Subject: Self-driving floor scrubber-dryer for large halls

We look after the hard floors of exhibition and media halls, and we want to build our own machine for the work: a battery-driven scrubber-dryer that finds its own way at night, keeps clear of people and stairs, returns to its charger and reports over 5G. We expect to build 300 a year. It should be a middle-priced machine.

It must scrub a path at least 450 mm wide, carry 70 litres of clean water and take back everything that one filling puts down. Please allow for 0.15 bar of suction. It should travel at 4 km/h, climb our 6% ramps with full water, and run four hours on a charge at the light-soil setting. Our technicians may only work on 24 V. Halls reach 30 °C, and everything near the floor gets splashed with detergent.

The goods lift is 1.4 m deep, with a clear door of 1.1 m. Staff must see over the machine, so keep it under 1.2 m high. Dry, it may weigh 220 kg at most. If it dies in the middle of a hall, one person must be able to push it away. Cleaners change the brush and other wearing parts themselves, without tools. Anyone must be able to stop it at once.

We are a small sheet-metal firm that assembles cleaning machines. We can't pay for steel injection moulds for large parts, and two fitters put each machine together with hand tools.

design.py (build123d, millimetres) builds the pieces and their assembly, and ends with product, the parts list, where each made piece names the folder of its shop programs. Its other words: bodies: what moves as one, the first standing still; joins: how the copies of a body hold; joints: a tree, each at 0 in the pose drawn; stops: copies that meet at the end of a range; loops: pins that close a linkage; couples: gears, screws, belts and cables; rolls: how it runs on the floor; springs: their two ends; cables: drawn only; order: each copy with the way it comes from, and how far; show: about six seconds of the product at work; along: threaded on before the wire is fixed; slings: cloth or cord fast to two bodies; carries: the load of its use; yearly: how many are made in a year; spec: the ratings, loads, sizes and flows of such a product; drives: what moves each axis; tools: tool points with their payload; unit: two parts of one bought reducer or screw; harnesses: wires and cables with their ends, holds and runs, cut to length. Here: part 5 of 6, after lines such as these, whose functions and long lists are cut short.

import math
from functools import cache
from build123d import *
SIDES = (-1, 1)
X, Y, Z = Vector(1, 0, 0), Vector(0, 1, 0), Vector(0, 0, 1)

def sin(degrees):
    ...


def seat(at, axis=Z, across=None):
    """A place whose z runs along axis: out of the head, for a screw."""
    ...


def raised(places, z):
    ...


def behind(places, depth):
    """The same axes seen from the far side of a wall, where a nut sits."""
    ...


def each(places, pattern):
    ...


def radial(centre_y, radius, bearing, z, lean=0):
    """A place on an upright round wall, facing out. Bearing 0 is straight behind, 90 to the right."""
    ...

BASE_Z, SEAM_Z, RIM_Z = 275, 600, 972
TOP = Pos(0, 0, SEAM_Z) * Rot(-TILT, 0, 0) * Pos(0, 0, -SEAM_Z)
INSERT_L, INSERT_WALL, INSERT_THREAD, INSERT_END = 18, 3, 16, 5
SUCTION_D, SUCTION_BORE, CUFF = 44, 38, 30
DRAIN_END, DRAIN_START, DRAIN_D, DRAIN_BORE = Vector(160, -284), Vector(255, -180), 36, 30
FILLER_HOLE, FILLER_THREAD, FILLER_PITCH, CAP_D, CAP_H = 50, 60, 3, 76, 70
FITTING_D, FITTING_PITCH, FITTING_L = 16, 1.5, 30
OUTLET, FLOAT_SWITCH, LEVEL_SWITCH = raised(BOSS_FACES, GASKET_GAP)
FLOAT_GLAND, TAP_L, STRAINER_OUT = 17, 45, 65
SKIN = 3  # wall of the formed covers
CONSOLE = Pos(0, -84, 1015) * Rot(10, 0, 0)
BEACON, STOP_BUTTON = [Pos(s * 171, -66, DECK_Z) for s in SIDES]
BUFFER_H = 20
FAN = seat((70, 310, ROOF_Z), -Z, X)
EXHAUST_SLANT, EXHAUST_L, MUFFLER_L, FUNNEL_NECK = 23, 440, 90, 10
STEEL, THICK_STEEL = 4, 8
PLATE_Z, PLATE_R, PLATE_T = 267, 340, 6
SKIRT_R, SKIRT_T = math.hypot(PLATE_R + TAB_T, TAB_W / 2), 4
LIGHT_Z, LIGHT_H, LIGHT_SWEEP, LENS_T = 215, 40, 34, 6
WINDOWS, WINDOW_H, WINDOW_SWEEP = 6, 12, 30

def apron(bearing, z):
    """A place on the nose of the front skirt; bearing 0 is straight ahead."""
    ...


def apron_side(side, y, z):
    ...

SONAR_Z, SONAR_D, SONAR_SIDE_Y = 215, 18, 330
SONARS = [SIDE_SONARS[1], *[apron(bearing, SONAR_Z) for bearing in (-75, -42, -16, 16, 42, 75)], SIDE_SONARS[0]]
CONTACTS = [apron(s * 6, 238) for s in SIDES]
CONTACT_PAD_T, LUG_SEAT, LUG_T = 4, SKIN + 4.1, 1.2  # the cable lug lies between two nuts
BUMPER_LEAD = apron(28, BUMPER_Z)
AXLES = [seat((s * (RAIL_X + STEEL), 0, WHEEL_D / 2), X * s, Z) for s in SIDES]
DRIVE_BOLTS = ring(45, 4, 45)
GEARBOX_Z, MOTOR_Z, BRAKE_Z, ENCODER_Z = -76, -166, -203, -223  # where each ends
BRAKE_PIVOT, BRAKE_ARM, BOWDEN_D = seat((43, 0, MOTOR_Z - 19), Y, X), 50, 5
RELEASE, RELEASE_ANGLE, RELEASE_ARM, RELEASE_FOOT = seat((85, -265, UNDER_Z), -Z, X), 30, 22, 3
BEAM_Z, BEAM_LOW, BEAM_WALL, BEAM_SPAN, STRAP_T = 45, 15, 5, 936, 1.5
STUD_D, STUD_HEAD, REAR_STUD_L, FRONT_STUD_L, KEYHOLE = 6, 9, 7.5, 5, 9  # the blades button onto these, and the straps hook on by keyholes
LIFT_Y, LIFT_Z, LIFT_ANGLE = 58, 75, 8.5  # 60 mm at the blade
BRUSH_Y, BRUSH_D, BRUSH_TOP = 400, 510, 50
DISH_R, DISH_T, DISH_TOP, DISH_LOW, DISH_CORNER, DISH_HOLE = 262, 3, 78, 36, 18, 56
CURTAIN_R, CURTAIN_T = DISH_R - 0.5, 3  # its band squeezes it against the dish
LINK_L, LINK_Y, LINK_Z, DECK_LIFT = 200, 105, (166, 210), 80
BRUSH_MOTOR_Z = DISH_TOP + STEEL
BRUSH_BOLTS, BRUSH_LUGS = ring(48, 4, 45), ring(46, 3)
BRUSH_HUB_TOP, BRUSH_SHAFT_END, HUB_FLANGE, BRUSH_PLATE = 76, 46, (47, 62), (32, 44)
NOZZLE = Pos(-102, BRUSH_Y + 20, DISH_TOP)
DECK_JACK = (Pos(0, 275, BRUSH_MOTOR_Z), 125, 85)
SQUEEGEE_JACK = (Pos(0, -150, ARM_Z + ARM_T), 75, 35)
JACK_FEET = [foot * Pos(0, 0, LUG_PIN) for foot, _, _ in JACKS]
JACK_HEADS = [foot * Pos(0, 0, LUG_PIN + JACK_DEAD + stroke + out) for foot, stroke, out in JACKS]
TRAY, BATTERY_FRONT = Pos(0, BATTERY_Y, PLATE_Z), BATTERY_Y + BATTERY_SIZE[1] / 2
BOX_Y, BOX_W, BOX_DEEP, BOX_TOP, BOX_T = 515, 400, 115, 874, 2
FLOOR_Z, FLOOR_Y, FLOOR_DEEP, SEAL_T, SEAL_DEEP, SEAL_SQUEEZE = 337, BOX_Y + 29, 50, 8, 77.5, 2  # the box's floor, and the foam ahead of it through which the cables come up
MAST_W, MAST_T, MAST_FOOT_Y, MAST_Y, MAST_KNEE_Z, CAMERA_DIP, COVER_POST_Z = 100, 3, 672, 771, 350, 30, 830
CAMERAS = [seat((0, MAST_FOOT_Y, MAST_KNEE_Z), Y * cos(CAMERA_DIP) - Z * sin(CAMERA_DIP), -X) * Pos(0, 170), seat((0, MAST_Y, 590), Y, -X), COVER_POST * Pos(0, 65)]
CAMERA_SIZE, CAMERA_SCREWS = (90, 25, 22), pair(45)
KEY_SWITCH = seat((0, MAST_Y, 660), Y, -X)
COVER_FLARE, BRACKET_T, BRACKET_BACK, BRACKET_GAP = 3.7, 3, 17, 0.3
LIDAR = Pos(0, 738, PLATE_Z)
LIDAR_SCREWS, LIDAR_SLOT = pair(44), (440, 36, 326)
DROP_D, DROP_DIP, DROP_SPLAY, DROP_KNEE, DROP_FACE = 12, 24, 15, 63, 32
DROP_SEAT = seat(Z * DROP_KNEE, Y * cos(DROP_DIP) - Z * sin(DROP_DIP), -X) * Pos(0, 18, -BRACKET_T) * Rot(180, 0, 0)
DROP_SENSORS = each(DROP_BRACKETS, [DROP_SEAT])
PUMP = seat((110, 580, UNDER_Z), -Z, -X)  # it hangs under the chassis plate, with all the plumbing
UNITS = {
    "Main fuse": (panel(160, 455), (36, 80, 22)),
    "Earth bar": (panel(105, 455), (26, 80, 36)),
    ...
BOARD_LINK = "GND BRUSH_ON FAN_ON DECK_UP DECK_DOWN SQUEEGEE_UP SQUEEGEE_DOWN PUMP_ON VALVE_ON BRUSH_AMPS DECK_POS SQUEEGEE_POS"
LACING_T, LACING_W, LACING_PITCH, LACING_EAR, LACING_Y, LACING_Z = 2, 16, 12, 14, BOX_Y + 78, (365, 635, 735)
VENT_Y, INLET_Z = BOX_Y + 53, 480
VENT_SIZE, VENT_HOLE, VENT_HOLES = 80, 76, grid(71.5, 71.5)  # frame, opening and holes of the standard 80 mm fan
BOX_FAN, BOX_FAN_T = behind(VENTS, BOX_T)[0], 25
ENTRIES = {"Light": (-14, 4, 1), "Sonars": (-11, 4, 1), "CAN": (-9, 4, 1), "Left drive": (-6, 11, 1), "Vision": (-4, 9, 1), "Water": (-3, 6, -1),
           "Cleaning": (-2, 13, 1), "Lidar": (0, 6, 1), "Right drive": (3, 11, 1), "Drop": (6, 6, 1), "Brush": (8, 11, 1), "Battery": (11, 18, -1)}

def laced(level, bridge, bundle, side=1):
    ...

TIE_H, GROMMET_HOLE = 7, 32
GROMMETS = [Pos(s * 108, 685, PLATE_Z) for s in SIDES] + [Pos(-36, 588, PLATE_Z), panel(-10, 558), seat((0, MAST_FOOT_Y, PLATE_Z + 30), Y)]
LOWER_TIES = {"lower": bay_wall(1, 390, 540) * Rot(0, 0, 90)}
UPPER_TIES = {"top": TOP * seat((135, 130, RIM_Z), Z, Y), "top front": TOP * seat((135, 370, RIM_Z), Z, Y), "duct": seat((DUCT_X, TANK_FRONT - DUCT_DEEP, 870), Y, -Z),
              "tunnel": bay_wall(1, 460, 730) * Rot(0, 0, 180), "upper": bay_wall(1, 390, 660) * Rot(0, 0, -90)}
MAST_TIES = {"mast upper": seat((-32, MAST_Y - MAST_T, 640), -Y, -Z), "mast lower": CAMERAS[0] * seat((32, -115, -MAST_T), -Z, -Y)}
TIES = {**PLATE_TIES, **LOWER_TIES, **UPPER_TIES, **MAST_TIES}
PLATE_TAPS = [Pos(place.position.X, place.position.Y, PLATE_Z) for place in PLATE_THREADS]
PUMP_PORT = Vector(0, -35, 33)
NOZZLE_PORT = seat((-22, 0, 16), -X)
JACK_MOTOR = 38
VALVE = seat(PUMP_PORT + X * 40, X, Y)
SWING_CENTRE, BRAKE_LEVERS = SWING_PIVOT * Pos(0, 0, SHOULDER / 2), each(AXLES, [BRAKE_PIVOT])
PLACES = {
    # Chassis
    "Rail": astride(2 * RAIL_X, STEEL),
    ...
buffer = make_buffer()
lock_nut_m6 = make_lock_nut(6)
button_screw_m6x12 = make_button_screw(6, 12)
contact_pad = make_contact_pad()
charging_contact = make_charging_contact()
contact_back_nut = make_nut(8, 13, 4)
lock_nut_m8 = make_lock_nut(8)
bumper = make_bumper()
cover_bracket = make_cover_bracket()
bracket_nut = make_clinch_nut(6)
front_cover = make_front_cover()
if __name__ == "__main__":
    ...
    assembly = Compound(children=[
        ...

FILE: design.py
        *[place * contact_pad for place in PLACES["Contact pad"]],  # Contact pad
        *[place * charging_contact for place in PLACES["Charging contact"]],  # Charging contact
        *[place * contact_back_nut for place in PLACES["Contact back nut"]],  # Contact back nut
        *[place * lock_nut_m8 for place in PLACES["Contact nut"]],  # Contact nut
        Location() * bumper,  # Bumper-1
        *[place * cover_bracket for place in PLACES["Cover bracket"]],  # Cover bracket
        *[place * bracket_nut for place in PLACES["Bracket nut"]],  # Bracket nut
        *[place * button_screw_m6x12 for place in PLACES["Bracket screw"]],  # Bracket screw
        *[place * buffer for place in PLACES["Cover post"]],  # Cover post
        *[place * lock_nut_m6 for place in PLACES["Post nut"]],  # Post nut
        Location() * front_cover,  # Front cover-1
        *[place * button_screw_m6x12 for place in PLACES["Cover screw"]],  # Cover screw
    ])


# ---------------------------------------------------------------- Product

ORANGE, BLACK, SKIRT = "#e8450f plastic", "#141416 plastic", "#23252e plastic"
FRAME, BEAM = ("mild steel S235", "black paint"), ("stainless steel 304", "dark grey paint")
STAINLESS, STAINLESS_PART = ("stainless steel 304", "stainless steel"), ("stainless steel", "stainless steel")
ALLOY, ALLOY_SHEET = ("aluminium 6061-T6", "aluminium"), ("aluminium 5052-H32", "aluminium")
GEARMOTOR = "brushless servo motor 24 V 250 W 3000 rpm with planetary gearbox 30:1, brake 2 N m with hand release, and encoder"
BRUSH_DRIVE = "DC motor 24 V 550 W 3000 rpm with sealed planetary gearbox 15:1"
JACK = "linear actuator 24 V 1000 N, stroke {}, self-locking, with end switches and potentiometer"
CASTOR = "wash-down swivel castor 100 x 32, holes 80 x 60, 150 kg"
HINGE = "butt hinge 70 x 76 x 3, stainless"
STOP = "emergency stop button 22 mm, 32 mm head, twist release, 2 NC"
HAND_LEVER = "Bowden hand lever, with a detent at each end"
BALL_BUSH = "dry-running spherical plain bearing GE12, 12 x 22 x 10, stainless"
COCK = "weld-in tank drain cock, 19 mm bore"
TURN_BUTTON = "turn button with detent, grip 6, M6 stud"
COARSE = {4: 0.7, 5: 0.8, 6: 1, 8: 1.25, 10: 1.5}


def xyz(point, digits=3):
    return [round(c, digits) + 0.0 for c in (point.position if isinstance(point, Location) else Vector(point))]


def way(place):
    return xyz(Plane(place).z_dir, 6)


def tapped(places, d, depth, pitch=None, male=False):
    return [{"male": male, "d": d, "pitch": pitch or COARSE[d], "from": xyz(place), "to": xyz(place * Pos(0, 0, -depth))} for place in places]


def made(material, finish, **more):
    return {"material": material, "finish": finish, **more}


def bought(name, finish, material, grams, **more):
    return {"bought": name, "finish": finish, "material": material, "grams": grams, **more}


def standard(name, finish=None):
    return {"bought": name, **({"finish": finish} if finish else {})}


def insert(d):
    return bought(f"blind knurled mould-in insert M{d} x {INSERT_L}, for rotomoulding", "brass", "brass", 2 * d, threads=tapped([Pos()], d, INSERT_THREAD))


def strap_stud(length):
    return bought(f"low-head shoulder screw {STUD_D} x {length}, M5, A2", "blackened steel", "stainless steel", 3, threads=tapped([Pos()], 5, BEAM_WALL, male=True))


def band_clamp(d, grams):
    return bought(f"worm-drive hose clip {d} mm with thumb plate", *STAINLESS_PART, grams, flexible=True)


FITTING = tapped([Pos()], FITTING_D, FITTING_L, FITTING_PITCH, male=True)
FLOAT = bought("side-mounted reed float switch, M16, 24 V 0.1 A", BLACK, "PP", 20, threads=FITTING)
BUSH = bought("dry-running polymer collar bush 12 x 14 x 9", "dark grey plastic", "acetal (POM)", 1)
PIVOT = bought("shoulder screw 12 x 10, M10, ISO 7379, A2", *STAINLESS_PART, 32, threads=tapped([Pos()], 10, 16, male=True))
BUFFER = bought("rubber buffer 20 x 20, M6 stud and M6 socket", "black rubber", "rubber NR", 16, threads=tapped([Pos()], 6, 10, male=True) + tapped([Pos(0, 0, BUFFER_H)], 6, 9))
KNOB = bought("star knob 40, M8x20 stud, DIN 6336", BLACK, "PA6", 30, threads=tapped([Pos()], 8, 20, male=True))
PANEL_NUT = bought("panel nut M22x1.5", BLACK, "PA6", 2, threads=tapped([Pos(0, 0, 4)], 22, 4, 1.5))

PIECES = {
    # Chassis
    "Chassis plate": made(*FRAME, threads=tapped(PLATE_TAPS, 6, PLATE_T)),
    "Rail": made(*FRAME),
    "Rear crossmember": made(*FRAME),
    "Front crossmember": made(*FRAME),
    "Hanger": made(*FRAME),
    "Axle web": made(*FRAME),
    "Deck gallows": made(*FRAME),
    "Squeegee bridge": made(*FRAME),
    "Castor post": made(*FRAME),
    "Castor foot": made(*FRAME),
    "Skirt tab": made(*FRAME),
    "Battery tray": made(*FRAME),
    "Tie mount": bought("cable tie mount with M6 stud", BLACK, "PA6", 1, threads=tapped([Pos()], 6, 5.5, male=True)),
    "Plate grommet": bought("open grommet 26 x 32, groove 6", "black rubber", "rubber", 4),
    "Box grommet": bought("slit membrane grommet 26 x 32, groove 2", "black rubber", "rubber", 4),
    "Mast grommet": bought("open grommet 26 x 32, groove 3", "black rubber", "rubber", 4),
    # Drive wheels and castors
    "Gearbox": bought(GEARMOTOR, "aluminium", "steel", 1750, threads=tapped(raised(DRIVE_BOLTS, -STEEL), 8, 14)),
    "Gearbox output": bought(GEARMOTOR, "steel", "steel", 420),
    "Motor stator": bought(GEARMOTOR, "black paint", "steel", 1500),
    "Motor rotor": bought(GEARMOTOR, "steel", "steel", 780),
    "Motor brake": bought(GEARMOTOR, "zinc steel", "steel", 850),
    "Brake lever": bought(GEARMOTOR, "zinc steel", "steel", 32),
    "Motor encoder": bought(GEARMOTOR, BLACK, "PA6", 30),
    "Bearing housing": made(*ALLOY),
    "Bearing outer ring": standard("BEARING 6205"),
    "Bearing inner ring": standard("BEARING 6205"),
    "Spacer": made(*STAINLESS),
    "Shaft seal": bought("radial lip seal 32 x 52 x 7, DIN 3760 AS", "black rubber", "rubber NBR", 14),
    "Wheel shaft": made("steel C45", "blackened steel"),
    "Drive key": bought("parallel key 6 x 6 x 22, DIN 6885 A", "steel", "steel", 6),
    "Wheel key": bought("parallel key 8 x 7 x 25, DIN 6885 A", "steel", "steel", 10),
    "Drive screw": standard("ISO4762 M8x25"),
    "Wheel centre": made("aluminium A356", "black paint"),
    "Tyre": made("rubber NR", "black rubber"),
    "Wheel washer": bought("heavy washer 17 x 40 x 6, DIN 7349", "zinc steel", "steel", 48),
    "Wheel nut": standard("ISO7040 M16"),
    "Release base": bought(HAND_LEVER, "zinc steel", "steel", 165),
    "Release lever": bought(HAND_LEVER, BLACK, "PA6-GF30", 24),
    "Release screw": standard("ISO7380 M6x10"),
    "Castor plate": bought(CASTOR, "zinc steel", "steel", 295),
    "Castor fork": bought(CASTOR, "zinc steel", "steel", 304),
    "Castor wheel": bought(CASTOR, "dark grey plastic", "PA6", 198),
    "Castor bolt": standard("ISO4017 M8x12"),
    # Brush deck
    "Link": made("mild steel S235", "zinc steel"),
    "Link bush": BUSH,
    "Hanger pivot": PIVOT,
    "Hanger nut": standard("ISO4035 M10"),
    "Yoke pivot": PIVOT,
    "Yoke nut": standard("ISO7040 M10"),
    "Yoke": made(*STAINLESS),
    "Lift lug": made(*STAINLESS),
    "Brush dish": made("steel DC01", "black paint"),
    "Splash curtain": made("rubber EPDM", "black rubber"),
    "Curtain band": band_clamp(2 * (DISH_R + CURTAIN_T), 125),
    "Brush gearbox": bought(BRUSH_DRIVE, "aluminium", "aluminium", 2600, threads=tapped(behind(BRUSH_BOLTS, -BRUSH_MOTOR_Z), 8, 16)),
    "Brush motor": bought(BRUSH_DRIVE, "black paint", "steel", 7400),
    "Brush shaft": bought(BRUSH_DRIVE, "steel", "steel", 600, threads=tapped([seat(Z * BRUSH_SHAFT_END, -Z)], 8, 20)),
    "Brush motor screw": standard("ISO4762 M8x20"),
    "Brush key": bought("parallel key 6 x 6 x 22, DIN 6885 A", "steel", "steel", 6),
    "Brush hub": made(*ALLOY),
    "Driving screw": bought("shoulder screw 10 x 16, M8, ISO 7379, A2", *STAINLESS_PART, 25, threads=tapped([Pos()], 8, 13, male=True)),
    "Hub washer": bought("shaft end washer 8.4 x 28 x 4", *STAINLESS_PART, 17),
    "Hub screw": standard("ISO4762 M8x20"),
    "Brush": bought("disc brush 510, polypropylene bristles, gimbal centre with three keyholes", "dark grey plastic", "PP", 3600),
    "Nozzle": bought("push-in swivel elbow 8 mm, M10x1", "brass", "brass", 40, threads=tapped([Pos()], 10, 10, 1, male=True)),
    "Deck actuator": bought(JACK.format(DECK_JACK[1]), "aluminium", "aluminium", 850),
    "Deck actuator rod": bought(JACK.format(DECK_JACK[1]), *STAINLESS_PART, 200),
    "Clevis pin": bought("clevis pin 10 x 35 with groove", "zinc steel", "steel", 26),
    "Clevis clip": standard("DIN6799 8"),
    # Squeegee
    "Squeegee actuator": bought(JACK.format(SQUEEGEE_JACK[1]), "aluminium", "aluminium", 780),
    "Squeegee actuator rod": bought(JACK.format(SQUEEGEE_JACK[1]), *STAINLESS_PART, 140),
    "Squeegee arm": made(*STAINLESS),
    "Arm bush": BUSH,
    "Swing bush": bought(BALL_BUSH, *STAINLESS_PART, 8),
    "Swing ball": bought(BALL_BUSH, *STAINLESS_PART, 8),
    "Arm pivot": PIVOT,
    "Arm nut": standard("ISO7040 M10"),
    "Swing pivot": PIVOT,
    "Swing nut": standard("ISO7040 M10"),
    "Thrust washer": bought("plain thrust washer 12 x 24 x 1, plastic", "dark grey plastic", "acetal (POM)", 1),
    "Swing plate": made("aluminium 6061-T6", "black paint"),
    "Swing stop": BUFFER,
    "Pitch screw": standard("ISO4026 M6x8", "blackened steel"),
    "Press spring": made(*STAINLESS),
    "Centring spring": made(*STAINLESS),
    "Beam top": made(*BEAM),
    "Beam rear wall": made(*BEAM),
    "Beam front wall": made(*BEAM),
    "Beam nut": bought("weld nut M8, DIN 929, A2", *STAINLESS_PART, 6, threads=tapped([Pos(0, 0, 6.5)], 8, 6.5)),
    "Suction spigot": made(*BEAM),
    "Roller post": made(*BEAM),
    "Tail lug": made(*BEAM),
    "Rear blade": made("rubber NR", "#9c2a28 rubber"),
    "Front blade": made("rubber NR", "#9c2a28 rubber"),
    "Long strap": made(*STAINLESS),
    "Short strap": made(*STAINLESS),
    "Strap end": made("stainless steel 304", "black paint"),
    "Front strap": made(*STAINLESS),
    "Strap screw": strap_stud(REAR_STUD_L),
    "Front strap screw": strap_stud(FRONT_STUD_L),
    "Strap latch": bought("weld-on toggle latch 40 x 18", *STAINLESS_PART, 28),
    "Strap catch": bought("weld-on catch for toggle latch", *STAINLESS_PART, 6),
    "Strap clamp": made(*BEAM),
    "Clamp knob": KNOB,
    "Beam knob": KNOB,
    "End roller": made("acetal (POM)", BLACK),
    "Roller sleeve": made(*STAINLESS),
    "Roller knob": KNOB,
    "Tail wheel": made("acetal (POM)", BLACK),
    "Tail sleeve": bought("spacer sleeve 6.2 x 10 x 17, A2", *STAINLESS_PART, 6),
    "Tail screw": bought("short-neck coach bolt M6x35, A2", *STAINLESS_PART, 12, threads=tapped([Pos(0, 0, -STEEL)], 6, 31, male=True)),
    "Tail lever": bought("clamping lever 42, M6 socket", BLACK, "PA6-GF30", 20, threads=tapped([seat((0, 0, 0), -Z)], 6, 12)),
    # Solution tank and water feed
    "Solution tank": made("HDPE", ORANGE),
    "Foot insert": insert(8),
    "Lower insert": insert(6),
    "Tank pad": made("acetal (POM)", BLACK),
    "Tank washer": bought("extra large washer M8, 9 x 28 x 3, ISO 7094", "zinc steel", "steel", 13),
    "Tank bolt": standard("ISO4017 M8x30"),
    "Filler neck": made("HDPE", BLACK, threads=tapped([Pos(0, 0, 24)], FILLER_THREAD, 14, FILLER_PITCH, male=True)),
    "Filler cap": made("HDPE", BLACK, threads=tapped([Pos(0, 0, 26)], FILLER_THREAD, 22, FILLER_PITCH)),
    "Tank boss": made("HDPE", BLACK),
    "Boss gasket": made("rubber EPDM", "black rubber"),
    "Float switch": FLOAT,
    "Tap": bought("tank ball valve, long M16x1.5 to G1/2", "brass", "brass", 170, threads=FITTING + tapped([Pos(0, 0, TAP_L)], 21, 12, 1.814)),
    "Strainer": bought("angle water strainer with bowl, G1/2, 80 mesh, 8 mm push-in outlet", "grey plastic", "PP", 90, threads=tapped([Pos(0, 0, TAP_L)], 21, 11, 1.814, male=True)),
    "Drain cock": bought(COCK, BLACK, "HDPE", 50),
    "Cock plug": bought(COCK, "blue plastic", "HDPE", 10),
    "Pump": bought("sealed diaphragm water pump 24 V 25 W, 2.5 l/min", BLACK, "steel", 560, threads=tapped([VALVE], 13, 10, 1.337)),
    "Pump screw": standard("ISO7380 M6x10"),

    "Water valve": bought("solenoid water valve 24 V 5 W, normally shut, G1/4", "brass", "brass", 190, threads=tapped([Pos()], 13, 9, 1.337, male=True)),
    "Hinge base leaf": bought(HINGE, *STAINLESS_PART, 95),
    "Hinge moving leaf": bought(HINGE, *STAINLESS_PART, 65),
    "Lower hinge screw": standard("ISO7380 M6x16"),
    "Upper hinge screw": standard("ISO7380 M6x16"),
    "Tank stay": bought("webbing check strap 25 x 2, eyes 825 apart", "black fabric", "fabric", 40),
    "Stay screw": standard("ISO7380 M6x16"),
    "Tank hasp": made(*STAINLESS),
    "Hasp screw": standard("ISO7380 M6x16", "stainless steel"),
    # Recovery tank, vacuum and hoses
    "Recovery tank": made("HDPE", ORANGE),
    "Saddle insert": insert(8),
    "Upper insert": insert(6),
    "Rear prop": made("HDPE", BLACK),
    "Front prop": made("HDPE", BLACK),
    "Hatch collar": made("HDPE", BLACK),
    "Drain spigot": made("HDPE", BLACK),
    "Inlet elbow": bought("weld-in tank elbow for 38 mm hose", BLACK, "HDPE", 80),
    "Riser hose": bought("suction hose 38 mm, smooth, 200 long", "black rubber", "rubber", 95, flexible=True),
    "Debris basket": bought("push-on debris basket 70 x 100, 6.35 slots", "grey plastic", "PP", 55),
    "Float shutoff": bought("weld-in ball float shutoff with standpipe", "grey plastic", "HDPE", 95),
    "Float ball": bought("weld-in ball float shutoff with standpipe", "white plastic", "HDPE", 12),
    "Intake filter": bought("demister sleeve 53 x 74 x 66, open-cell foam", "dark grey foam", "foam", 5),
    "Level switch": FLOAT,
    "Fan mount": BUFFER,
    "Fan gasket": made("foam", "dark grey foam"),
    "Vacuum fan": bought("three-stage bypass vacuum fan 24 V 500 W", "zinc steel", "steel", 2900),
    "Fan screw": standard("ISO7380 M6x10"),
    "Muffler": bought("foam-lined in-line silencer 70 x 90, for 38 mm hose", BLACK, "PP", 85),
    "Fan hose": bought("suction hose 38 mm, smooth, 230 long", "black rubber", "rubber", 105, flexible=True),
    "Exhaust funnel": made("HDPE", BLACK),
    "Exhaust hose": bought(f"suction hose 38 mm, smooth, {EXHAUST_L} long", "black rubber", "rubber", 200, flexible=True),
    "Exhaust clip": bought("snap-in hose clip 44", BLACK, "PA6", 10),
    "Exhaust screw": standard("ISO7380 M6x16"),
    "Bow handle": bought("bow handle, screws 64 apart", BLACK, "PA6-GF30", 18),
    "Bow screw": standard("ISO7380 M6x16", "blackened steel"),
    "Wide clip": bought("snap-in hose clip 44", BLACK, "PA6", 10),
    "Narrow clip": bought("snap-in hose clip 36", BLACK, "PA6", 8),
    "Clip screw": standard("ISO7380 M6x16"),
    "Suction hose": bought("ribbed suction hose 38 mm with cuffs, 1050 long", "black rubber", "rubber", 380, flexible=True, tube=SUCTION_D),  # a wire helix keeps it open: it bends aside and is never pinched
    "Suction clamp": band_clamp(SUCTION_D + 4, 32),
    "Drain hose": bought("drain hose 30 mm with pinch cuff", "black rubber", "rubber EPDM", 300, flexible=True, tube=DRAIN_D),  # only its cuff is pinched; it is pulled from its two lower clips before the tank is tipped
    "Drain clamp": bought("stepless ear hose clip 36 mm", *STAINLESS_PART, 4, flexible=True),
    "Drain plug": bought("drain hose plug 30 mm", BLACK, "PP", 28),
    # Column and handlebar
    "Column": made("steel DC01", "#0d1c30 paint"),
    "Handlebar": made("mild steel S235", "#0d1c30 paint"),
    "Grip": bought("handle grip 25 x 130", "black rubber", "rubber", 45),
    "Saddle": made("aluminium 6061-T6", "#e8450f paint"),
    "Saddle cap": made("aluminium 6061-T6", "black paint"),
    "Saddle screw": standard("ISO4762 M8x90", "stainless steel"),
    # Top deck
    "Top deck": made("ABS", BLACK),
    "Deck post": BUFFER,
    "Deck screw": standard("ISO7380 M6x10", "blackened steel"),
    "Screen": bought("touch screen 10.4 inch, bonded glass front, USB-C, 5 V 6 W", "#55565a plastic", "glass", 620),
    "Beacon": bought("LED beacon 70 mm, 24 V 2 W, M22 stem", "#b5121b plastic", "PC", 120, threads=tapped([Pos()], 22, 11, 1.5, male=True)),
    "Stop button body": bought(STOP, BLACK, "PA6", 30, threads=tapped([Pos()], 22, 12, 1.5, male=True)),
    "Stop button head": bought(STOP, "#5a0d14 plastic", "PA6", 12),
    "Panel nut": PANEL_NUT,
    "Hinge pad": made("acrylic", BLACK),
    "Lid": made("acrylic", BLACK),
    "Lid seal": made("foam", "dark grey foam"),
    "Lid screw": standard("ISO7380 M6x20", "blackened steel"),
    "Lid nut": standard("ISO7040 M6"),
    "Lid catch pillar": bought(TURN_BUTTON, *STAINLESS_PART, 13, threads=tapped([Pos()], 6, 10, male=True)),
    "Lid catch": bought(TURN_BUTTON, BLACK, "PA6-GF30", 5),
    # Battery and electronics
    "Battery": bought("LiFePO4 battery pack 24 V 150 Ah with BMS, thermistor, fuse, CAN and a switched, fused 40 A charge port", "dark blue paint", "steel", 38000),
    "Battery pad": made("foam", "dark grey foam"),
    "Battery strap": made("mild steel S235", "zinc steel"),
    "Battery screw": standard("ISO7380 M6x10"),
    "Electronics box": made(*ALLOY_SHEET),
    "Box screw": standard("ISO7380 M6x10"),
    "Clinch nut": standard("CLINCH M4"),
    "Standoff": standard("STANDOFF M3x10"),
    "Vent filter": bought("louvred air filter 80 mm, IP54, with gasket and washable G3 mat", BLACK, "ABS", 25),
    "Box fan": bought("axial fan 80 x 80 x 25, IP55, 12 V 4.5 W, 90 m3/h, 80 Pa, with tacho, finger guard and M4 threads", "black paint", "aluminium", 130, threads=tapped(behind(VENT_HOLES, 0), 4, BOX_FAN_T)),
    "Filter screw": standard("ISO7380 M4x12"),
    "Air duct": made("foam", "dark grey foam"),
    "Main fuse": bought("covered fuse box 32 V: main fuse 125 A, logic fuse 7.5 A", BLACK, "PA6", 70),
    "Earth bar": bought("covered bus bar 150 A, M6 studs", BLACK, "PA6", 110),
    "Contactor": bought("sealed DC contactor 150 A with precharge and mirror contact, coil 24 V 6 W", BLACK, "PA6", 430),
    "Traction driver": bought("dual brushless servo driver 24 V 2 x 30 A, CAN, brake outputs, safe torque off", "black paint", "aluminium", 850),
    "Safety relay": bought("configurable two-channel safety relay 24 V 3 W: stop button, 8k2 edge, two sensors, watchdog", "yellow plastic", "PA6", 210),
    "Converter": bought("isolated DC converter 24 V to 12 V 100 W", "aluminium", "aluminium", 300),
    "Modem": bought("5G modem with built-in aerials, USB, 5 V 5 W", "grey paint", "aluminium", 150),
    "Computer": bought("fanless navigation computer with inertial unit and fused 1 A auxiliary socket, 12 V 35 W", "dark grey paint", "aluminium", 1100),
    "Unit screw": standard("ISO7380 M4x8"),
    "Heat spreader": made(*ALLOY),
    "Gap pad": bought("insulating thermal gap pad 30 x 60 x 2.5, 5 W/mK, tacky", "grey rubber", "silicone", 12),
    "Power board": made("FR4", "green"),
    "Control board": made("FR4", "green"),
    "Board screw": standard("ISO7380 M3x6"),
    "Lacing bar": made(*STAINLESS),
    "Box floor": made(*ALLOY_SHEET),
    "Cable seal": made("foam", "dark grey foam"),
    "Box door": made("PC", "clear"),
    "Door gasket": made("foam", "dark grey foam"),
    "Door screw": standard("ISO7380 M4x8"),
    "Lacing screw": standard("ISO7380 M4x10"),
    "Lacing nut": standard("ISO10511 M4"),
    "Sensor mast": made(*FRAME, threads=tapped(MAST_TIES.values(), 6, MAST_T)),
    "Mast foot screw": standard("ISO7380 M6x10"),
    "Mast washer": bought("bonded sealing washer 6.4 x 19 x 3", *STAINLESS_PART, 3),
    "Mast head screw": standard("ISO7380 M6x20"),
    "Mast nut": standard("ISO7040 M6"),
    "Depth camera": bought("stereo depth camera IP65, sealed USB-C, 5 V 2 W", "dark grey paint", "aluminium", 72, threads=tapped(behind(CAMERA_SCREWS, 0), 4, 10)),
    "Camera screw": standard("ISO7380 M4x10"),
    "Key switch": bought("key switch 22 mm, IP65, 24 V 10 A", "chrome", "zinc", 75, threads=tapped([Pos()], 22, 14, 1.5, male=True)),
    "Key switch nut": PANEL_NUT,
    "Lidar": bought("2D lidar IP65, 25 m, powered over Ethernet, 4 W", "black paint", "aluminium", 250, threads=tapped(behind(LIDAR_SCREWS, 0), 4, 10)),
    "Lidar screw": standard("ISO7380 M4x12"),
    "Drop sensor": bought("laser drop sensor M12, IP67, range 1.1 m, on while it finds the floor, 24 V 0.5 W", "chrome", "brass", 30, threads=tapped([Pos()], DROP_D, 35, 1, male=True)),
    "Drop bracket": made("galvanised steel DX51D", "zinc steel", threads=tapped([DROP_SEAT], DROP_D, BRACKET_T, 1)),
    "Drop screw": standard("ISO7380 M6x10"),
    # Skirts and front cover
    "Rear skirt": made("ABS", SKIRT),
    "Cover washer": bought("large washer M6, 6.4 x 18 x 1.6, ISO 7093", "blackened steel", "steel", 3),
    "Rear skirt screw": standard("ISO7380 M6x12", "blackened steel"),
    "Light lens": made("acrylic", "#ff1040 plastic"),
    "Light strip": bought("potted red LED strip 22 x 5, 24 V 4 W", "white plastic", "PVC", 30),
    "Wheel cover": made("ABS", SKIRT),
    "Front skirt": made("ABS", SKIRT),
    "Front skirt screw": bought("ultra-low-head socket screw M6x12, head 10 x 1.5, A2", *STAINLESS_PART, 3, threads=tapped([Pos()], 6, 12, male=True)),
    "Sonar": bought("ultrasonic sensor M18, RS-485, 12 V 0.3 W", BLACK, "PA6", 15, threads=tapped([Pos()], SONAR_D, 20, 1, male=True)),
    "Sonar nut": bought("thin nut M18x1", BLACK, "PA6", 1, threads=tapped([Pos(0, 0, 4)], SONAR_D, 4, 1)),
    "Contact pad": made("rubber EPDM", "black rubber"),
    "Charging contact": made("copper", "nickel"),
    "Contact back nut": standard("ISO4035 M8"),
    "Contact nut": standard("ISO7040 M8"),
    "Bumper": bought("pressure-sensitive safety edge 34 x 22, 8k2, self-adhesive", "black rubber", "rubber EPDM", 420),
    "Cover bracket": made("galvanised steel DX51D", "zinc steel"),
    "Bracket nut": standard("CLINCH M6"),
    "Bracket screw": standard("ISO7380 M6x12"),
    "Cover post": BUFFER,
    "Post nut": standard("ISO7040 M6"),
    "Front cover": made("ABS", ORANGE),
    "Cover screw": standard("ISO7380 M6x12", "stainless steel"),
}


# ---------------------------------------------------------------- Wiring
# Rails
#   BAT    24 V, 125 A fuse  battery, service plug, fuse box, contactor                      Battery, Contactor feed
#   DRIVE  24 V, 81 A rated  behind the contactor: traction driver and power board          Driver and Board plus and minus
#   LOGIC  24 V, 7.5 A fuse  ahead of it: control board, key switch, converter              Logic supply, Vision
#   FIELD  24 V, 2 A fuse    on the control board: safety relay, lamps, drop sensors        Relay supply, Tank, Light, Drop
#   CHARGE 35 A, 40 A fuse   the pack keeps the contacts dead until it finds its charger    Charging
#   12 V, 8 A                converter: computer, and through it all USB and PoE units      Converter in, Converter out
#   12 V, 1 A fuse           the computer's auxiliary socket: box fan, 0.4 A                 Box fan
# On a level floor it draws about 56 A at full power; the rated current flows on ramps, and the slow main fuse lets 135 A pass for a start
# Wheel motors 13 A (28 peak), their brakes and encoders: traction driver                   Left drive, Right drive
# Brush 29 A (550 W at 80%; the shunt holds its peak to 50): power board J3 and J9, 40 A fuse   Brush
# Fan 21 A (it takes in 500 W): power board J4, 30 A fuse                                   Tank
# Actuators 3 A and their potentiometers, pump, valve: power board J5 to J7, 7.5 A fuse     Cleaning
# Beacon, floats, light bar, sonars: control board J7 to J9                                 Tank, Light, Sonars
# Lidar, cameras, screen, modem: computer                                                   Lidar, Vision, Tank, Modem
# The box fan runs whenever the computer does, which watches its tacho and its own heat     Box fan
# Stop button, bumper, drop sensors and the control board's heartbeat: safety relay         Tank, Sonars, Drop, Relay supply
#   Any of them takes the torque off and drops the contactor; the brakes then close and the valve shuts   Torque off, Contactor coil
# Each brake's release lever opens a switch in series with its coil, and the traction driver then refuses to drive

# Between the ends and holds of each harness, run by run
FREE_LENGTHS = {
    "Battery": [495, 92, 80],
    "Contactor feed": [112],
    "Driver plus": [102],
    "Driver minus": [68],
    "Board plus": [101],
    "Board minus": [170],
    "Logic supply": [125, 135, 90],
    "Converter in": [100, 150],
    "Converter out": [195],
    "Board link": [175],
    "Relay supply": [130],
    "Contactor coil": [75],
    "Torque off": [95],
    "Modem": [125],
    "Box fan": [95, 95, 135],
    "CAN": [130, 100, 160, 160, 430],
    "Left drive": [225, 480, 105, 220, 110],
    "Right drive": [230, 495, 105, 235, 110],
    "Brush": [300, 280, 195, 170],
    "Cleaning": [175, 195, 500, 285, 130, 445, 150],
    "Water": [165, 285, 130, 100, 42],
    "Charging": [90, 285, 335, 150],
    "Drop": [220, 140, 260, 250],
    "Sonars": [285, 285, 130, 295, 235, 155, 135, 110, 105, 85, 85, 105, 105, 85, 85, 105, 110, 135, 155, 315],
    "Pump feed": [230, 135],
    "Nozzle feed": [365],
    "Lidar": [175, 300, 125, 100],
    "Vision": [230, 260, 230, 280, 120, 110, 110, 110, 140, 220, 145, 80],
    "Tank": [205, 250, 170, 185, 115, 480, 310, 90, 130, 85, 205, 420, 245, 150, 90, 70, 215],
    "Light": [125, 270, 235, 390, 285, 260],
}


def plug(copy, by, at, out=Y, row=X, **more):
    return {"on": copy if "-" in copy else f"{copy}-1", "by": by, "at": xyz(at), "out": xyz(out), "row": xyz(row), **more}


def socket(unit, by, x, z, **more):
    """On the face of a unit in the box, so far from its middle."""
    place, size = UNITS[unit]
    return plug(unit, by, place.position + Vector(x, size[2], z), **more)


def relay(pins, x, z):
    return socket("Safety relay", f"pluggable 3.81 {pins}", x, z, keyed="by coding pins")


def stud(unit, x, z, out):
    return socket(unit, "ring M6", x, z, out=out, row=Y)


def lead(copy, place, by="lead", **more):
    return plug(copy, by, place, Plane(place).z_dir, Plane(place).x_dir, **more)


def back(place, depth):
    return behind([place], depth)[0]


def through(grommet):
    return [grommet * Pos(0, 0, z) for z in (-24, -3, 18)]


def header(board, ref, **more):
    return {"board": f"{board} board-1", "ref": ref, **more}


def on_bar(level, *entry):
    return {"tie": f"Lacing bar-{level + 1}", "at": xyz(laced(level, *entry)), "along": xyz(Z)}


def entered(name):
    return on_bar(0, *ENTRIES[name])


def rising(name, source=-Y):
    """The way of a bundle from under the box up into the cable seal."""
    x, y, _ = laced(0, *ENTRIES[name])
    return [Vector(x, y, FLOOR_Z - 45) + source * 28, (x, y, FLOOR_Z - 12)]


def on_skirt(place, bundle):
    return {"by": "tape", "on": "Front skirt-1", "at": xyz(place * Pos(0, 0, -SKIN - bundle / 2 - 0.5)), "along": xyz(Plane(place).x_dir)}


def on_box_wall(z, bundle):
    """Inside the left wall, behind the lacing bars."""
    return {"by": "tape", "on": "Electronics box-1", "at": xyz((BOX_T - BOX_W / 2 + bundle / 2 + 0.5, BOX_Y + 30, z)), "along": xyz(Z)}


def on_mount(name, bundle):
    return {"tie": f"Tie mount-{list(TIES).index(name) + 1}", "at": xyz(TIES[name] * Pos(0, 0, TIE_H + bundle / 2 + 0.5)), "along": xyz(Plane(TIES[name]).x_dir)}


def wires(a, b, size, amps, cores):
    """cores: "net pin pin colour", with commas between them."""
    return [[net, f"{a}.{i}", f"{b}.{j}", f"{size} {colour}", amps] for net, i, j, colour in map(str.split, cores.split(","))]


def cable(kind, d, a, b, amps, cores=None):
    return {"kind": kind, "d": d, "from": a, "to": b, **({"cores": [[*core.split(), amps] for core in cores.split(",")]} if cores else {"amps": amps})}


def harness(name, after, ends, runs, wires=(), cables=(), covers=(), **holds):
    """runs: ends, holds and points in turn; covers: those of the first runs."""
    lengths = iter(FREE_LENGTHS[name])
    runs = [[item for stop in run[:-1] for item in ([stop, next(lengths)] if isinstance(stop, str) else [xyz(stop)])] + run[-1:] for run in runs]
    runs = [{"via": run, "cover": cover} for run, cover in zip(runs, covers)] + runs[len(covers):]
    return {"name": name, "after": after, "ends": ends, "holds": holds, "runs": runs, "wires": list(wires), "cables": list(cables)}


def jumper(name, a, b, size, amps, cores, *points, after="@electronics", **holds):
    return harness(name, after, {"a": a, "b": b}, [["a", *points, "b"]], wires("a", "b", size, amps, cores), **holds)


def cord(name, after, a, b, kind, d, amps, *points, **holds):
    return harness(name, after, {"a": a, "b": b}, [["a", *points, "b"]], cables=[cable(kind, d, "a", "b", amps)], **holds)


def drive_harness(k, hand):
    name = f"{hand.capitalize()} drive"
    x, stator, outlet = ENTRIES[name][0] * LACING_PITCH, f"Motor stator-{k + 1}", (AXLES[k] * Pos(43, 0, MOTOR_Z + 40)).position + Y * 12
    return harness(
        name, "@electronics",
        {"motor": plug(stator, "lead", outlet + X * 6), "feedback": plug(stator, "lead", outlet - X * 8),
         "power": socket("Traction driver", "MR60", x + 34, -15, keyed="by length"), "signal": socket("Traction driver", "Micro-Fit 2x4", x + 6, -15, keyed="by length")},
        [["motor", "plate", (SIDES[k] * 128, 320, 275), (x + SIDES[k] * 30, 490, 300), *rising(name), "bar", "power"], ["feedback", "plate"], ["bar", "signal"]],
        wires("motor", "power", "AWG14 silicone", 13, "U 1 1 yellow, V 2 2 green, W 3 3 blue"),
        [cable("7x0.25 screened cable", 5.8, "feedback", "signal", 0.5, "+5V 1 1 red, GND 2 2 black, A 3 3 white, B 4 4 green, Z 5 5 yellow, BRAKE+ 6 6 brown, BRAKE- 7 7 blue")],
        plate=on_mount(f"{hand} drive", 11), bar=entered(name), covers=["braid"])


JACK_CORES = "{0}_A 1 1 red, {0}_B 2 4 black, +3V3 3 2 white, {0}_POS 4 3 yellow, GND 5 5 blue"
SONAR_BUS = "+12V 1 1 red, GND 2 2 black, RS485_A 3 3 white, RS485_B 4 4 green"
SONAR_GAPS = [apron_side(1, 460, SONAR_Z), *[apron(bearing, SONAR_Z) for bearing in (-58, -29, 0, 29, 58)], apron_side(-1, 460, SONAR_Z)]
STRAINER_PORT, PUMP_INLET = OUTLET * seat((-36, 0, STRAINER_OUT), -X), PUMP * seat(PUMP_PORT - X * 38, -X)

HARNESSES = [
    harness("Battery", "@electronics", {"plug": plug("Battery", "SB175", (52, BATTERY_FRONT, 480)), "plus": stud("Main fuse", 0, -10, -Z), "minus": stud("Earth bar", 0, -15, -Z)},
            [["plug", (120, 360, 440), (132, 490, 305), *rising("Battery"), "bar", "plus"], ["bar", "minus"]],
            wires("plug", "plus", "25 mm2 silicone", 85, "BAT 1 1 red") + wires("plug", "minus", "25 mm2 silicone", 85, "GND 2 1 black"), bar=entered("Battery"), covers=["sleeve"]),
    jumper("Contactor feed", stud("Main fuse", 9, 20, Z), stud("Contactor", 18, 15, -Z), "25 mm2 silicone", 81, "BAT 1 1 red"),
    jumper("Driver plus", stud("Contactor", -18, -12, -Z), stud("Traction driver", 70, 35, X), "16 mm2 silicone", 26, "DRIVE 1 1 red"),
    jumper("Driver minus", stud("Earth bar", 0, 1, -X), stud("Traction driver", 40, 8, X), "16 mm2 silicone", 26, "GND 1 1 black"),
    jumper("Board plus", stud("Contactor", -18, 15, Z), header("Power", "J1", by="ring M5", out=xyz(-Z), row=xyz(Y)), "16 mm2 silicone", 55, "DRIVE>+24V 1 1 red"),
    jumper("Board minus", stud("Earth bar", 0, 33, Z), header("Power", "J2", by="ring M5", out=xyz(-Z), row=xyz(Y)), "16 mm2 silicone", 55, "GND 1 1 black", (108, 548, 600)),
    harness("Logic supply", "@electronics", {"plus": stud("Main fuse", -9, 25, Z), "minus": stud("Earth bar", 0, 17, -X), "board": header("Control", "J1")},
            [["plus", (120, 555, 528), "fork", (15, 560, 580), "board"], ["minus", (75, 558, 505), "fork"]],
            wires("plus", "board", "AWG18", 3.5, "BATTERY 1 1 red") + wires("minus", "board", "AWG18", 3.5, "GND 1 2 black"), fork={"at": [55, 548, 540], "along": xyz(-X)}),
    jumper("Converter in", header("Control", "J3", keyed="by length"), socket("Converter", "JST VH 2", -25, -15), "AWG18", 2.7, "+24V 1 1 red, GND 3 2 black", "high", high=on_bar(2, 1, 5, -1), covers=["braid"]),
    jumper("Converter out", socket("Converter", "Micro-Fit 2x1", -25, 15), socket("Computer", "Micro-Fit 2x1", 65, 35), "AWG18", 4.9, "+12V 1 1 yellow, 0V 2 2 black", (30, 600, 858)),
    jumper("Board link", header("Control", "J4"), header("Power", "J8"), "AWG26", 0.02, ", ".join(f"{net} {k} {k} grey" for k, net in enumerate(BOARD_LINK.split(), 1))),
    jumper("Relay supply", header("Control", "J6", keyed="by length"), relay(4, -20, 19), "AWG22", 0.4, "FIELD 1 1 red, GND 2 2 black, SAFE 3 3 white, HEARTBEAT 4 4 yellow"),
    jumper("Contactor coil", relay(4, 20, 19), plug("Contactor", "lead", (126, 555, 605), Z), "AWG22", 0.3, "COIL 1 1 orange, GND 2 2 black, MIRROR_A 3 3 white, MIRROR_B 4 4 white", (100, 572, 622)),
    jumper("Torque off", relay(3, -5, -19), socket("Traction driver", "JST PH 3", 45, 38), "AWG24", 0.02, "STO_A 1 1 yellow, STO_B 2 2 orange, GND 3 3 black"),
    cord("Modem", "@electronics", socket("Modem", "USB-C", 10, -10), socket("Computer", "USB-A", 65, 5), "USB cable", 4, 1),
    jumper("Box fan", plug("Box fan", "lead", BOX_FAN.position + Vector(BOX_FAN_T - 5, -24, VENT_SIZE / 2), Z, Y), socket("Computer", "JST PH 3", -68, 0), "AWG24", 0.4,
           "+12V 1 1 red, 0V 2 2 black, TACHO 3 3 yellow", "middle", "high", (-180, 572, 755), middle=on_box_wall(605, 4), high=on_box_wall(695, 4), covers=["sleeve"]),
    harness("CAN", "@electronics", {"computer": socket("Computer", "JST XH 3", -68, -30), "board": header("Control", "J5", keyed="by length"), "driver": socket("Traction driver", "JST XH 3", -82, 35),
                                    "battery": plug("Battery", "M12 5", (-130, BATTERY_FRONT, 420))},
            [["computer", "board", "middle", "driver", "low", *rising("CAN")[::-1], (-110, 500, 310), "battery"]],
            wires("computer", "board", "AWG24", 0.05, "CAN_H 1 1 yellow, CAN_L 2 2 green, GND 3 3 black") + wires("board", "driver", "AWG26", 0.05, "CAN_H 4 1 yellow, CAN_L 5 2 green, GND 6 3 black")
            + wires("driver", "battery", "AWG26", 0.05, "CAN_H 1 4 yellow, CAN_L 2 5 green, GND 3 3 black"), middle=on_bar(1, -9, 4, -1), low=entered("CAN"), covers=["braid"]),
    drive_harness(0, "left"),
    drive_harness(1, "right"),
    harness("Brush", "@electronics", {"motor": lead("Brush motor", radial(BRUSH_Y, 55, 100, 322, -35) * Rot(0, 0, 90)),
                                      **{end: header("Power", ref, by="ring M5", out=xyz(-X), row=xyz(Y)) for end, ref in (("plus", "J3"), ("minus", "J9"))}},
            [["motor", (108, 440, 295), (100, 505, 296), *rising("Brush"), "low", "middle", (80, 585, 730), "plus"], ["middle", (88, 580, 715), "minus"]],
            wires("motor", "plus", "6 mm2 silicone", 29, "BRUSH_P 1 1 red") + wires("motor", "minus", "6 mm2 silicone", 29, "BRUSH_N 2 1 black"),
            low=entered("Brush"), middle=on_bar(1, 7, 11)),
    harness("Cleaning", "@electronics",
            {"deck": lead("Deck actuator", JACK_HEADS[0] * seat((-22, JACK_MOTOR, -29), -X)), "squeegee": lead("Squeegee actuator", JACK_HEADS[1] * seat((-18, JACK_MOTOR, -95), -X)),
             "j5": header("Power", "J5", keyed="by colour"), "j6": header("Power", "J6", keyed="by colour")},
            [["squeegee", (-80, -58, 222), "rear", "front", (-103, 330, 285), (-55, 490, 300), *rising("Cleaning"), "low", "middle", "j6"], ["deck", (-90, 380, 400), (-50, 490, 315), *rising("Cleaning"), "low"], ["middle", "j5"]],
            cables=[cable("5x0.75 cable", 6.6, "deck", "j5", 2, JACK_CORES.format("DECK")), cable("5x0.75 cable", 6.6, "squeegee", "j6", 2, JACK_CORES.format("SQUEEGEE"))],
            rear=on_mount("actuator rear", 7), front=on_mount("actuator front", 7), low=entered("Cleaning"), middle=on_bar(1, 2, 13), covers=["ties"]),
    harness("Water", "@electronics",
            {"pump": lead("Pump", PUMP * seat(PUMP_PORT + Vector(24, 70, 0), X)), "valve": lead("Water valve", PUMP * VALVE * seat((36, 0, 37), Z)), "board": header("Power", "J7", fitted_in_place=True)},
            [["fork", *through(GROMMETS[2]), "low", (-15, 590, 520), "middle", "board"], ["pump", "fork"], ["valve", "fork"]],
            wires("pump", "board", "AWG18", 1.1, "AUX 1 1 red, PUMP_N 2 3 black") + wires("valve", "board", "AWG18", 0.2, "AUX 1 2 red, VALVE_N 2 4 blue"),
            fork={"at": [-4, 590, 228], "along": xyz(-X)}, low=entered("Water"), middle=on_bar(1, -2, 6, -1), covers=["ties"]),
    harness("Charging", "@electronics", {"plus": plug("Charging contact-1", "ring M8", back(CONTACTS[0], LUG_SEAT), -Z, -Y), "minus": plug("Charging contact-2", "ring M8", back(CONTACTS[1], LUG_SEAT), -Z, -Y),
                                         "battery": plug("Battery", "SB50", (155, BATTERY_FRONT, 330))},
            [["plus", "under", *through(GROMMETS[1]), "over", (168, 510, 295), "battery"], ["minus", "under"]],
            wires("plus", "battery", "10 mm2 flex", 35, "CHARGE 1 1 red") + wires("minus", "battery", "10 mm2 flex", 35, "GND 1 2 black"),
            under=on_mount("charging under", 11), over=on_mount("charging over", 11), covers=["ties"]),
    harness("Drop", "@electronics", {"left": lead("Drop sensor-1", DROP_SENSORS[0] * seat((0, 0, 4), -X) * Pos(0, 0, 9)), "right": lead("Drop sensor-2", DROP_SENSORS[1] * seat((0, 0, 4), X) * Pos(0, 0, 9)), "relay": relay(6, 17, 0)},
            [["left", (-85, 665, 320), "plate", *rising("Drop", -X), "low", "relay"], ["right", (100, 690, 335), *rising("Drop", Y), "low"]],
            cables=[cable("3x0.25 cable", 3.6, "left", "relay", 0.02, "FIELD 1 1 brown, GND 2 2 blue, DROP_L 3 3 black"), cable("3x0.25 cable", 3.6, "right", "relay", 0.02, "FIELD 1 4 brown, GND 2 5 blue, DROP_R 3 6 black")],
            plate=on_mount("drop", 4), low=entered("Drop")),
    harness("Sonars", "@electronics", {"board": header("Control", "J9", keyed="by length"), "relay": relay(2, -25, -19), "bumper": lead("Bumper", back(BUMPER_LEAD, 8)),
                                       **{f"s{k}": lead(f"Sonar-{k}", back(place, 20), "JST PH 4", keyed="by its place in the chain") for k, place in enumerate(SONARS, 1)}},
            [["board", "low", rising("Sonars")[1], (-120, 640, 300), *through(GROMMETS[0])[::-1], (-100, 725, 238), "plate", "bumper"], ["plate", (-205, 712, 250), (-265, 650, 250), "side", (-285, 370, 235), "s8"], *[[f"s{k}", f"gap{k}", f"s{k + 1}"] for k in range(1, len(SONARS))], ["low", (-60, 612, 520), "relay"]],
            wires("board", "s8", "AWG28", 0.2, SONAR_BUS) + [wire for k in range(1, 8) for wire in wires(f"s{k}", f"s{k + 1}", "AWG28", 0.2, SONAR_BUS)]
            + wires("relay", "bumper", "AWG24", 0.01, "EDGE_A 1 1 brown, EDGE_B 2 2 blue"), low=entered("Sonars"), plate=on_mount("sonars", 4), side=on_mount("sonars side", 3),
            **{f"gap{k}": on_skirt(gap, 2.5) for k, gap in enumerate(SONAR_GAPS, 1)}, covers=["braid"] * 9),
    cord("Pump feed", "@pump", lead("Strainer", STRAINER_PORT, "fitting"), lead("Pump", PUMP_INLET, "fitting"), "PU hose 8x6", 8, 0, (212, 310, 188), "plate", plate=on_mount("water", 8)),
    cord("Nozzle feed", "@electronics", lead("Water valve", PUMP * VALVE * Pos(0, 0, 50), "fitting"), lead("Nozzle", NOZZLE * NOZZLE_PORT, "fitting"), "PU hose 8x6", 8, 0, (-120, 540, 205), (-175, 470, 135)),
    harness("Lidar", "@mast", {"lidar": lead("Lidar", LIDAR * seat((0, -30, 30), -Y)), "net": socket("Computer", "RJ45", -45, 25, exit=xyz(-Z))},
            [["lidar", (0, 660, 297), *rising("Lidar", Y), "low", (-40, 612, 520), "middle", "high", "net"]], cables=[cable("Cat6", 5.5, "lidar", "net", 0.2)],
            low=entered("Lidar"), middle=on_bar(1, -7, 6), high=on_bar(2, -12, 6)),
    harness("Vision", "@mast", {**{end: lead(f"Depth camera-{k + 1}", back(CAMERAS[k], 0), "USB-C") for k, end in enumerate(("floor", "level", "upper"))},
                                **{f"usb{k}": socket("Computer", "USB-A", x, 35, exit=xyz(-Z)) for k, x in enumerate((-22, -2, 18), 1)},
                                "key": lead("Key switch", back(KEY_SWITCH, 40)), "board": header("Control", "J2")},
            [["upper", (-32, 715, 770), "top", "foot", (-40, 656, 330), *rising("Vision", Y), "low", "middle", "high", "usb1"], ["high", "usb2"], ["high", "usb3"],
             ["key", (-20, 705, 690), "top"], ["level", (-15, 712, 540), "foot"], ["floor", (-10, 700, 490), "foot"], ["middle", "board"]],
            wires("key", "board", "AWG18", 3.5, "FUSED 1 1 red, +24V 2 2 orange"), [cable("USB cable", 4, end, f"usb{k}", 0.4) for k, end in enumerate(("floor", "level", "upper"), 1)],
            top=on_mount("mast upper", 6), foot=on_mount("mast lower", 9), low=entered("Vision"), middle=on_bar(1, -5, 9), high=on_bar(2, -9, 9), covers=["ties"]),
    harness("Tank", "Stay screw-2",
            {"screen": lead("Screen", TOP * CONSOLE * seat((70, 45, -16), -Z, X), "USB-C", exit=xyz(Y)), "beacon": lead("Beacon", TOP * BEACON * seat((0, 11, -12), Y, X), "JST PH 2"),
             "stop": lead("Stop button body", TOP * STOP_BUTTON * seat((0, 11, -13), Y, X), "JST PH 4"),
             "fan": lead("Vacuum fan", FAN * seat((0, -45, 140), -Y, X)), "float": lead("Level switch", LEVEL_SWITCH * Pos(0, 0, FLOAT_GLAND), "JST PH 2"),
             "j7": header("Control", "J7", keyed="by length"), "j4": header("Power", "J4"), "relay": relay(4, -20, 0), "usb": socket("Computer", "USB-C", 36, -5)},
            [["screen", TOP * Pos(100, 40, RIM_Z + 7), "top", "top front", TOP * Pos(115, 440, RIM_Z + 10), "duct", (135, 486, 795), "tunnel", "upper", (185, 235, SEAM_Z), "lower", (110, 462, 548), GROMMETS[3], "fork", "middle", "high", "usb"],
             ["stop", "top"], ["beacon", TOP * Pos(0, 60, RIM_Z + 5), "top"], ["fan", (150, 440, 770), "tunnel"], ["float", (140, 435, 785), "tunnel"], ["fork", "j7"], ["fork", "relay"], ["middle", (80, 612, 700), "j4"]],
            wires("fan", "j4", "AWG12 silicone", 21, "FAN_P 1 2 red, FAN_N 2 1 black") + wires("beacon", "j7", "AWG24 flex", 0.1, "FIELD 1 1 red, BEACON_N 2 2 blue")
            + wires("float", "j7", "AWG24 flex", 0.01, "DIRTY 1 3 white, GND 2 4 black") + wires("stop", "relay", "AWG24 flex", 0.05, "S11 1 1 yellow, S12 2 2 yellow, S21 3 3 orange, S22 4 4 orange"),
            [cable("USB cable", 4, "screen", "usb", 1.2)],
            **{name: on_mount(name, 11 if name in ("tunnel", "upper", "lower") else 7) for name in [*UPPER_TIES, *LOWER_TIES]},
            fork={"at": [-10, 562, 560], "along": xyz(Y)}, middle=on_bar(1, 0, 10), high=on_bar(2, -6, 4), covers=["ties", "braid", "braid"]),
    harness("Light", "@rear skirt", {"strip": lead("Light strip", back(radial(0, SKIRT_R, 3 - WINDOW_SWEEP, LIGHT_Z), 5), "M8 3"), "float": lead("Float switch", FLOAT_SWITCH * Pos(0, 0, FLOAT_GLAND), "JST PH 2"), "board": header("Control", "J8")},
            [["strip", "rear", (-180, -58, 225), "side", "front", (-170, 390, 255), (-165, 490, 298), *rising("Light"), "low", (-155, 600, INLET_Z), "board"], ["float", (-135, 480, 320), *rising("Light"), "low"]],
            wires("strip", "board", "AWG24", 0.2, "FIELD 1 1 red, LIGHT_N 2 2 blue") + wires("float", "board", "AWG24", 0.01, "CLEAN 1 3 white, GND 2 4 black"),
            **{name: on_mount(f"light {name}", 3) for name in ("rear", "side", "front")}, low=entered("Light"), covers=["braid"]),
]


def copies(*names):
    """All copies of these pieces; a name with its number stands for itself."""
    return [copy for name in names for copy in ([f"{name}-{k + 1}" for k in range(len(PLACES.get(name, [0])))] if name in PIECES else [name])]


def half(side, *names):
    """The copies on the left (0) or right (1)."""
    return [copy for name in names for k, copy in enumerate(copies(name)) if 2 * k // len(PLACES[name]) == side]


def mounts(ties):
    return [f"Tie mount-{list(TIES).index(name) + 1}" for name in ties]


def join(how, names, to):
    """Each copy to one piece, or copy by copy to as many."""
    first, second = copies(*names), copies(to)
    return [[copy, second[k * len(second) // len(first)], how] for k, copy in enumerate(first)]


def hinge(name, on, moves, at, axis, **more):
    return {"name": name, "type": "hinge", "on": on, "moves": moves, "at": xyz(at), "axis": xyz(axis, 6), **more}


def put(names, source=None, travel=60, **more):
    return {"put": copies(*([names] if isinstance(names, str) else names)), **({"from": xyz(source, 6), "travel": travel} if source else {}), **more}


def along(names, *moves):
    return put(names, path=[xyz(move) for move in moves])


def axially(*names, travel=40, sign=1):
    """Steps that bring copies in along their own axes, those of one direction together."""
    steps = {}
    for copy in copies(*names):
        piece, number = copy.rsplit("-", 1)
        steps.setdefault((piece, *way(PLACES[piece][int(number) - 1])), []).append(copy)
    return [put(group, Vector(key[1:]) * sign, travel) for key, group in steps.items()]


def group(name, *steps):
    return {"group": name, "steps": list(steps)}


HANDS = ("left", "right")
LINKS = ("lower left link", "lower right link", "upper left link", "upper right link")
WELDED = ["Rail", "Rear crossmember", "Front crossmember", "Hanger", "Axle web", "Castor post", "Deck gallows", "Squeegee bridge", "Battery tray", "Skirt tab"]
GEARMOTOR_PARTS = ["Gearbox", "Gearbox output", "Motor stator", "Motor rotor", "Motor brake", "Brake lever", "Motor encoder"]
BEAM_PARTS = ["Beam rear wall", "Beam front wall", "Tail lug", "Suction spigot", "Roller post", "Beam nut"]
TANK_ANGLE, LID_ANGLE, HASP_TURNS, CAP_TURNS = 85, 162.4, 17, 7
JACK_PULL = [DECK_LIFT, round((LIFT_Y - JACK_FEET[1].position.Y) * sin(LIFT_ANGLE))]
BRAKE_ANGLE = RELEASE_ANGLE * RELEASE_ARM / (2 * BRAKE_ARM)
BRAKE_EYES = each(BRAKE_LEVERS, [Pos(BRAKE_ARM, 0)])

BODIES = {
    # The suction hose counts with the frame; its lower end bends to follow the squeegee, and its upper end is pulled off the elbow before the tank is tipped
    "frame": ["Chassis plate-1"],
    **{f"{hand} wheel": half(k, "Wheel shaft", "Gearbox output", "Bearing inner ring", "Spacer", "Drive key", "Wheel key", "Wheel centre", "Tyre", "Wheel washer", "Wheel nut") for k, hand in enumerate(HANDS)},
    **{f"{hand} {body}": half(k, piece) for k, hand in enumerate(HANDS) for body, piece in (("rotor", "Motor rotor"), ("brake lever", "Brake lever"), ("castor fork", "Castor fork"), ("castor wheel", "Castor wheel"), ("roller", "End roller"))},
    **{link: [f"Link-{k}", f"Link bush-{k}", f"Link bush-{k + 4}"] for k, link in enumerate(LINKS, 1)},
    "brush deck": copies("Yoke", "Yoke pivot", "Yoke nut", *half(0, "Lift lug"), "Brush dish", "Splash curtain", "Curtain band", "Brush gearbox", "Brush motor", "Brush motor screw", "Nozzle", "Clevis pin-3", "Clevis clip-3"),
    "brush": copies("Brush shaft", "Brush key", "Brush hub", "Driving screw", "Hub washer", "Hub screw"),
    "brush disc": ["Brush-1"],
    "release lever": ["Release lever-1"],
    "cock plug": ["Cock plug-1"],
    "deck actuator": ["Deck actuator-1"],
    "deck rod": ["Deck actuator rod-1"],
    "squeegee actuator": ["Squeegee actuator-1"],
    "squeegee rod": ["Squeegee actuator rod-1"],
    "squeegee arm": copies("Squeegee arm", *half(1, "Lift lug"), "Arm pivot", "Arm nut", "Swing pivot", "Swing nut", "Thrust washer", "Clevis pin-4", "Clevis clip-4"),
    "swing ball": ["Swing ball-1"],
    "squeegee": copies("Swing plate", "Swing bush", "Swing stop", "Pitch screw", "Beam top", *BEAM_PARTS, "Rear blade", "Front blade", "Long strap", "Short strap", "Front strap", "Strap screw",
                       "Strap end", "Front strap screw", "Strap latch", "Strap catch", "Strap clamp", "Clamp knob", "Beam knob", "Roller sleeve", "Roller knob", "Tail sleeve", "Tail screw", "Tail lever"),  # knobs, latch and lever open by hand
    "tail wheel": ["Tail wheel-1"],

    "recovery tank": copies("Recovery tank", "Saddle insert", "Upper insert", "Hatch collar", "Drain spigot", "Inlet elbow", "Riser hose", "Debris basket", "Float shutoff", "Float ball",
                            "Rear prop", "Front prop", "Tank boss-3", "Boss gasket-3", "Level switch", "Fan mount", "Fan gasket", "Vacuum fan", "Fan screw", "Muffler", "Bow handle", "Bow screw", "Wide clip-3", "Clip screw-5",
                            "Intake filter", "Fan hose", "Exhaust clip-3", "Exhaust screw-3", "Lid catch pillar",
                            "Drain hose", "Drain clamp", "Drain plug", "Hinge moving leaf-1", "Hinge moving leaf-2", "Upper hinge screw", "Stay screw-2", "Column", "Handlebar", "Grip",
                            "Saddle", "Saddle cap", "Saddle screw", "Top deck", "Deck post", "Deck screw", "Screen", "Beacon", "Stop button body", "Panel nut", "Hinge pad",
                            "Hinge base leaf-3", *mounts(UPPER_TIES), *half(0, "Lid screw")),
    "hasp screw": ["Hasp screw-2"],
    "filler cap": ["Filler cap-1"],
    "lid": copies("Lid", "Lid seal", "Hinge moving leaf-3", *half(1, "Lid screw"), "Lid nut"),
    "lid catch": ["Lid catch-1"],
    "stop button": ["Stop button head-1"],
}

# Bought pieces that are pressed in are drawn at the size of their seats, without their oversize
# Screws without a lock nut take thread-locker, or a nylon patch where they bear on plastic; it isn't listed
JOINS = [
    *join("weld", [piece for piece in WELDED if piece != "Axle web"], "Chassis plate"), *join("weld", ["Axle web"], "Rail"), *join("weld", ["Axle web"], "Hanger"),
    *join("weld", ["Castor foot"], "Castor post"),
    *join("weld", ["Rail"], "Rear crossmember"), *join("weld", ["Rail"], "Castor post"), *join("weld", ["Castor post"], "Front crossmember"),
    *join("weld", half(0, "Lift lug"), "Yoke"), *join("weld", half(1, "Lift lug"), "Squeegee arm"), *join("weld", BEAM_PARTS, "Beam top"),
    *join("weld", ["Strap latch", "Strap end-2"], "Short strap"), *join("weld", ["Strap catch", "Strap end-1"], "Long strap"), *join("weld", ["Handlebar"], "Column"),
    *join("weld", ["Filler neck", "Drain cock"], "Solution tank"), *join("weld", ["Hatch collar", "Drain spigot", "Inlet elbow", "Float shutoff"], "Recovery tank"),
    *join("weld", copies("Tank boss")[:2], "Solution tank"), *join("weld", ["Tank boss-3", "Rear prop", "Front prop"], "Recovery tank"),
    *join("press", ["Bearing outer ring"], "Bearing housing"), *join("press", ["Shaft seal"], "Bearing housing"), *join("press", ["Bearing inner ring"], "Wheel shaft"),
    *join("overmould", ["Tyre"], "Wheel centre"),
    *join("press", half(0, "Link bush"), "Link"), *join("press", half(1, "Link bush"), "Link"), *join("press", ["Arm bush"], "Hanger"), *join("press", ["Swing bush"], "Swing plate"),
    *join("clamp", ["Curtain band"], "Splash curtain"), *join("clamp", ["Splash curtain"], "Brush dish"), *join("snap", ["Clevis clip"], "Clevis pin"),
    *join("press", ["Muffler"], "Fan hose"), *join("press", ["Exhaust funnel"], "Exhaust hose"), *join("press", ["Intake filter"], "Float shutoff"),
    *join("clamp", copies("Exhaust clip")[:2], "Exhaust hose"), *join("clamp", ["Exhaust clip-3"], "Fan hose"),
    *join("glue", ["Heat spreader"], "Electronics box"), *join("glue", ["Gap pad"], "Heat spreader"), *join("glue", ["Cable seal"], "Box floor"), *join("glue", ["Door gasket"], "Box door"),
    *join("glue", ["Air duct"], "Vent filter-1"),  # contact adhesive, on the clip-on louvre only
    *join("press", ["Inlet elbow", "Debris basket"], "Riser hose"), *join("press", ["Muffler"], "Vacuum fan"), *join("press", ["Grip"], "Handlebar"),
    *join("clamp", ["Wide clip-1", "Wide clip-2", "Suction clamp"], "Suction hose"), *join("crimp", ["Drain clamp"], "Drain hose"), *join("press", ["Drain spigot", "Drain plug"], "Drain hose"),
    *join("glue", ["Battery pad"], "Battery strap"), *join("glue", ["Screen"], "Top deck"), *join("glue", ["Lid seal"], "Lid"), *join("glue", ["Fan gasket"], "Vacuum fan"), *join("glue", ["Light lens", "Light strip", "Wheel cover"], "Rear skirt"), *join("glue", ["Bumper"], "Front skirt"),
    *join("press", ["Clinch nut", "Standoff"], "Electronics box"), *join("press", ["Bracket nut"], "Cover bracket"),  # clinched: the sheet flows into their grooves
]
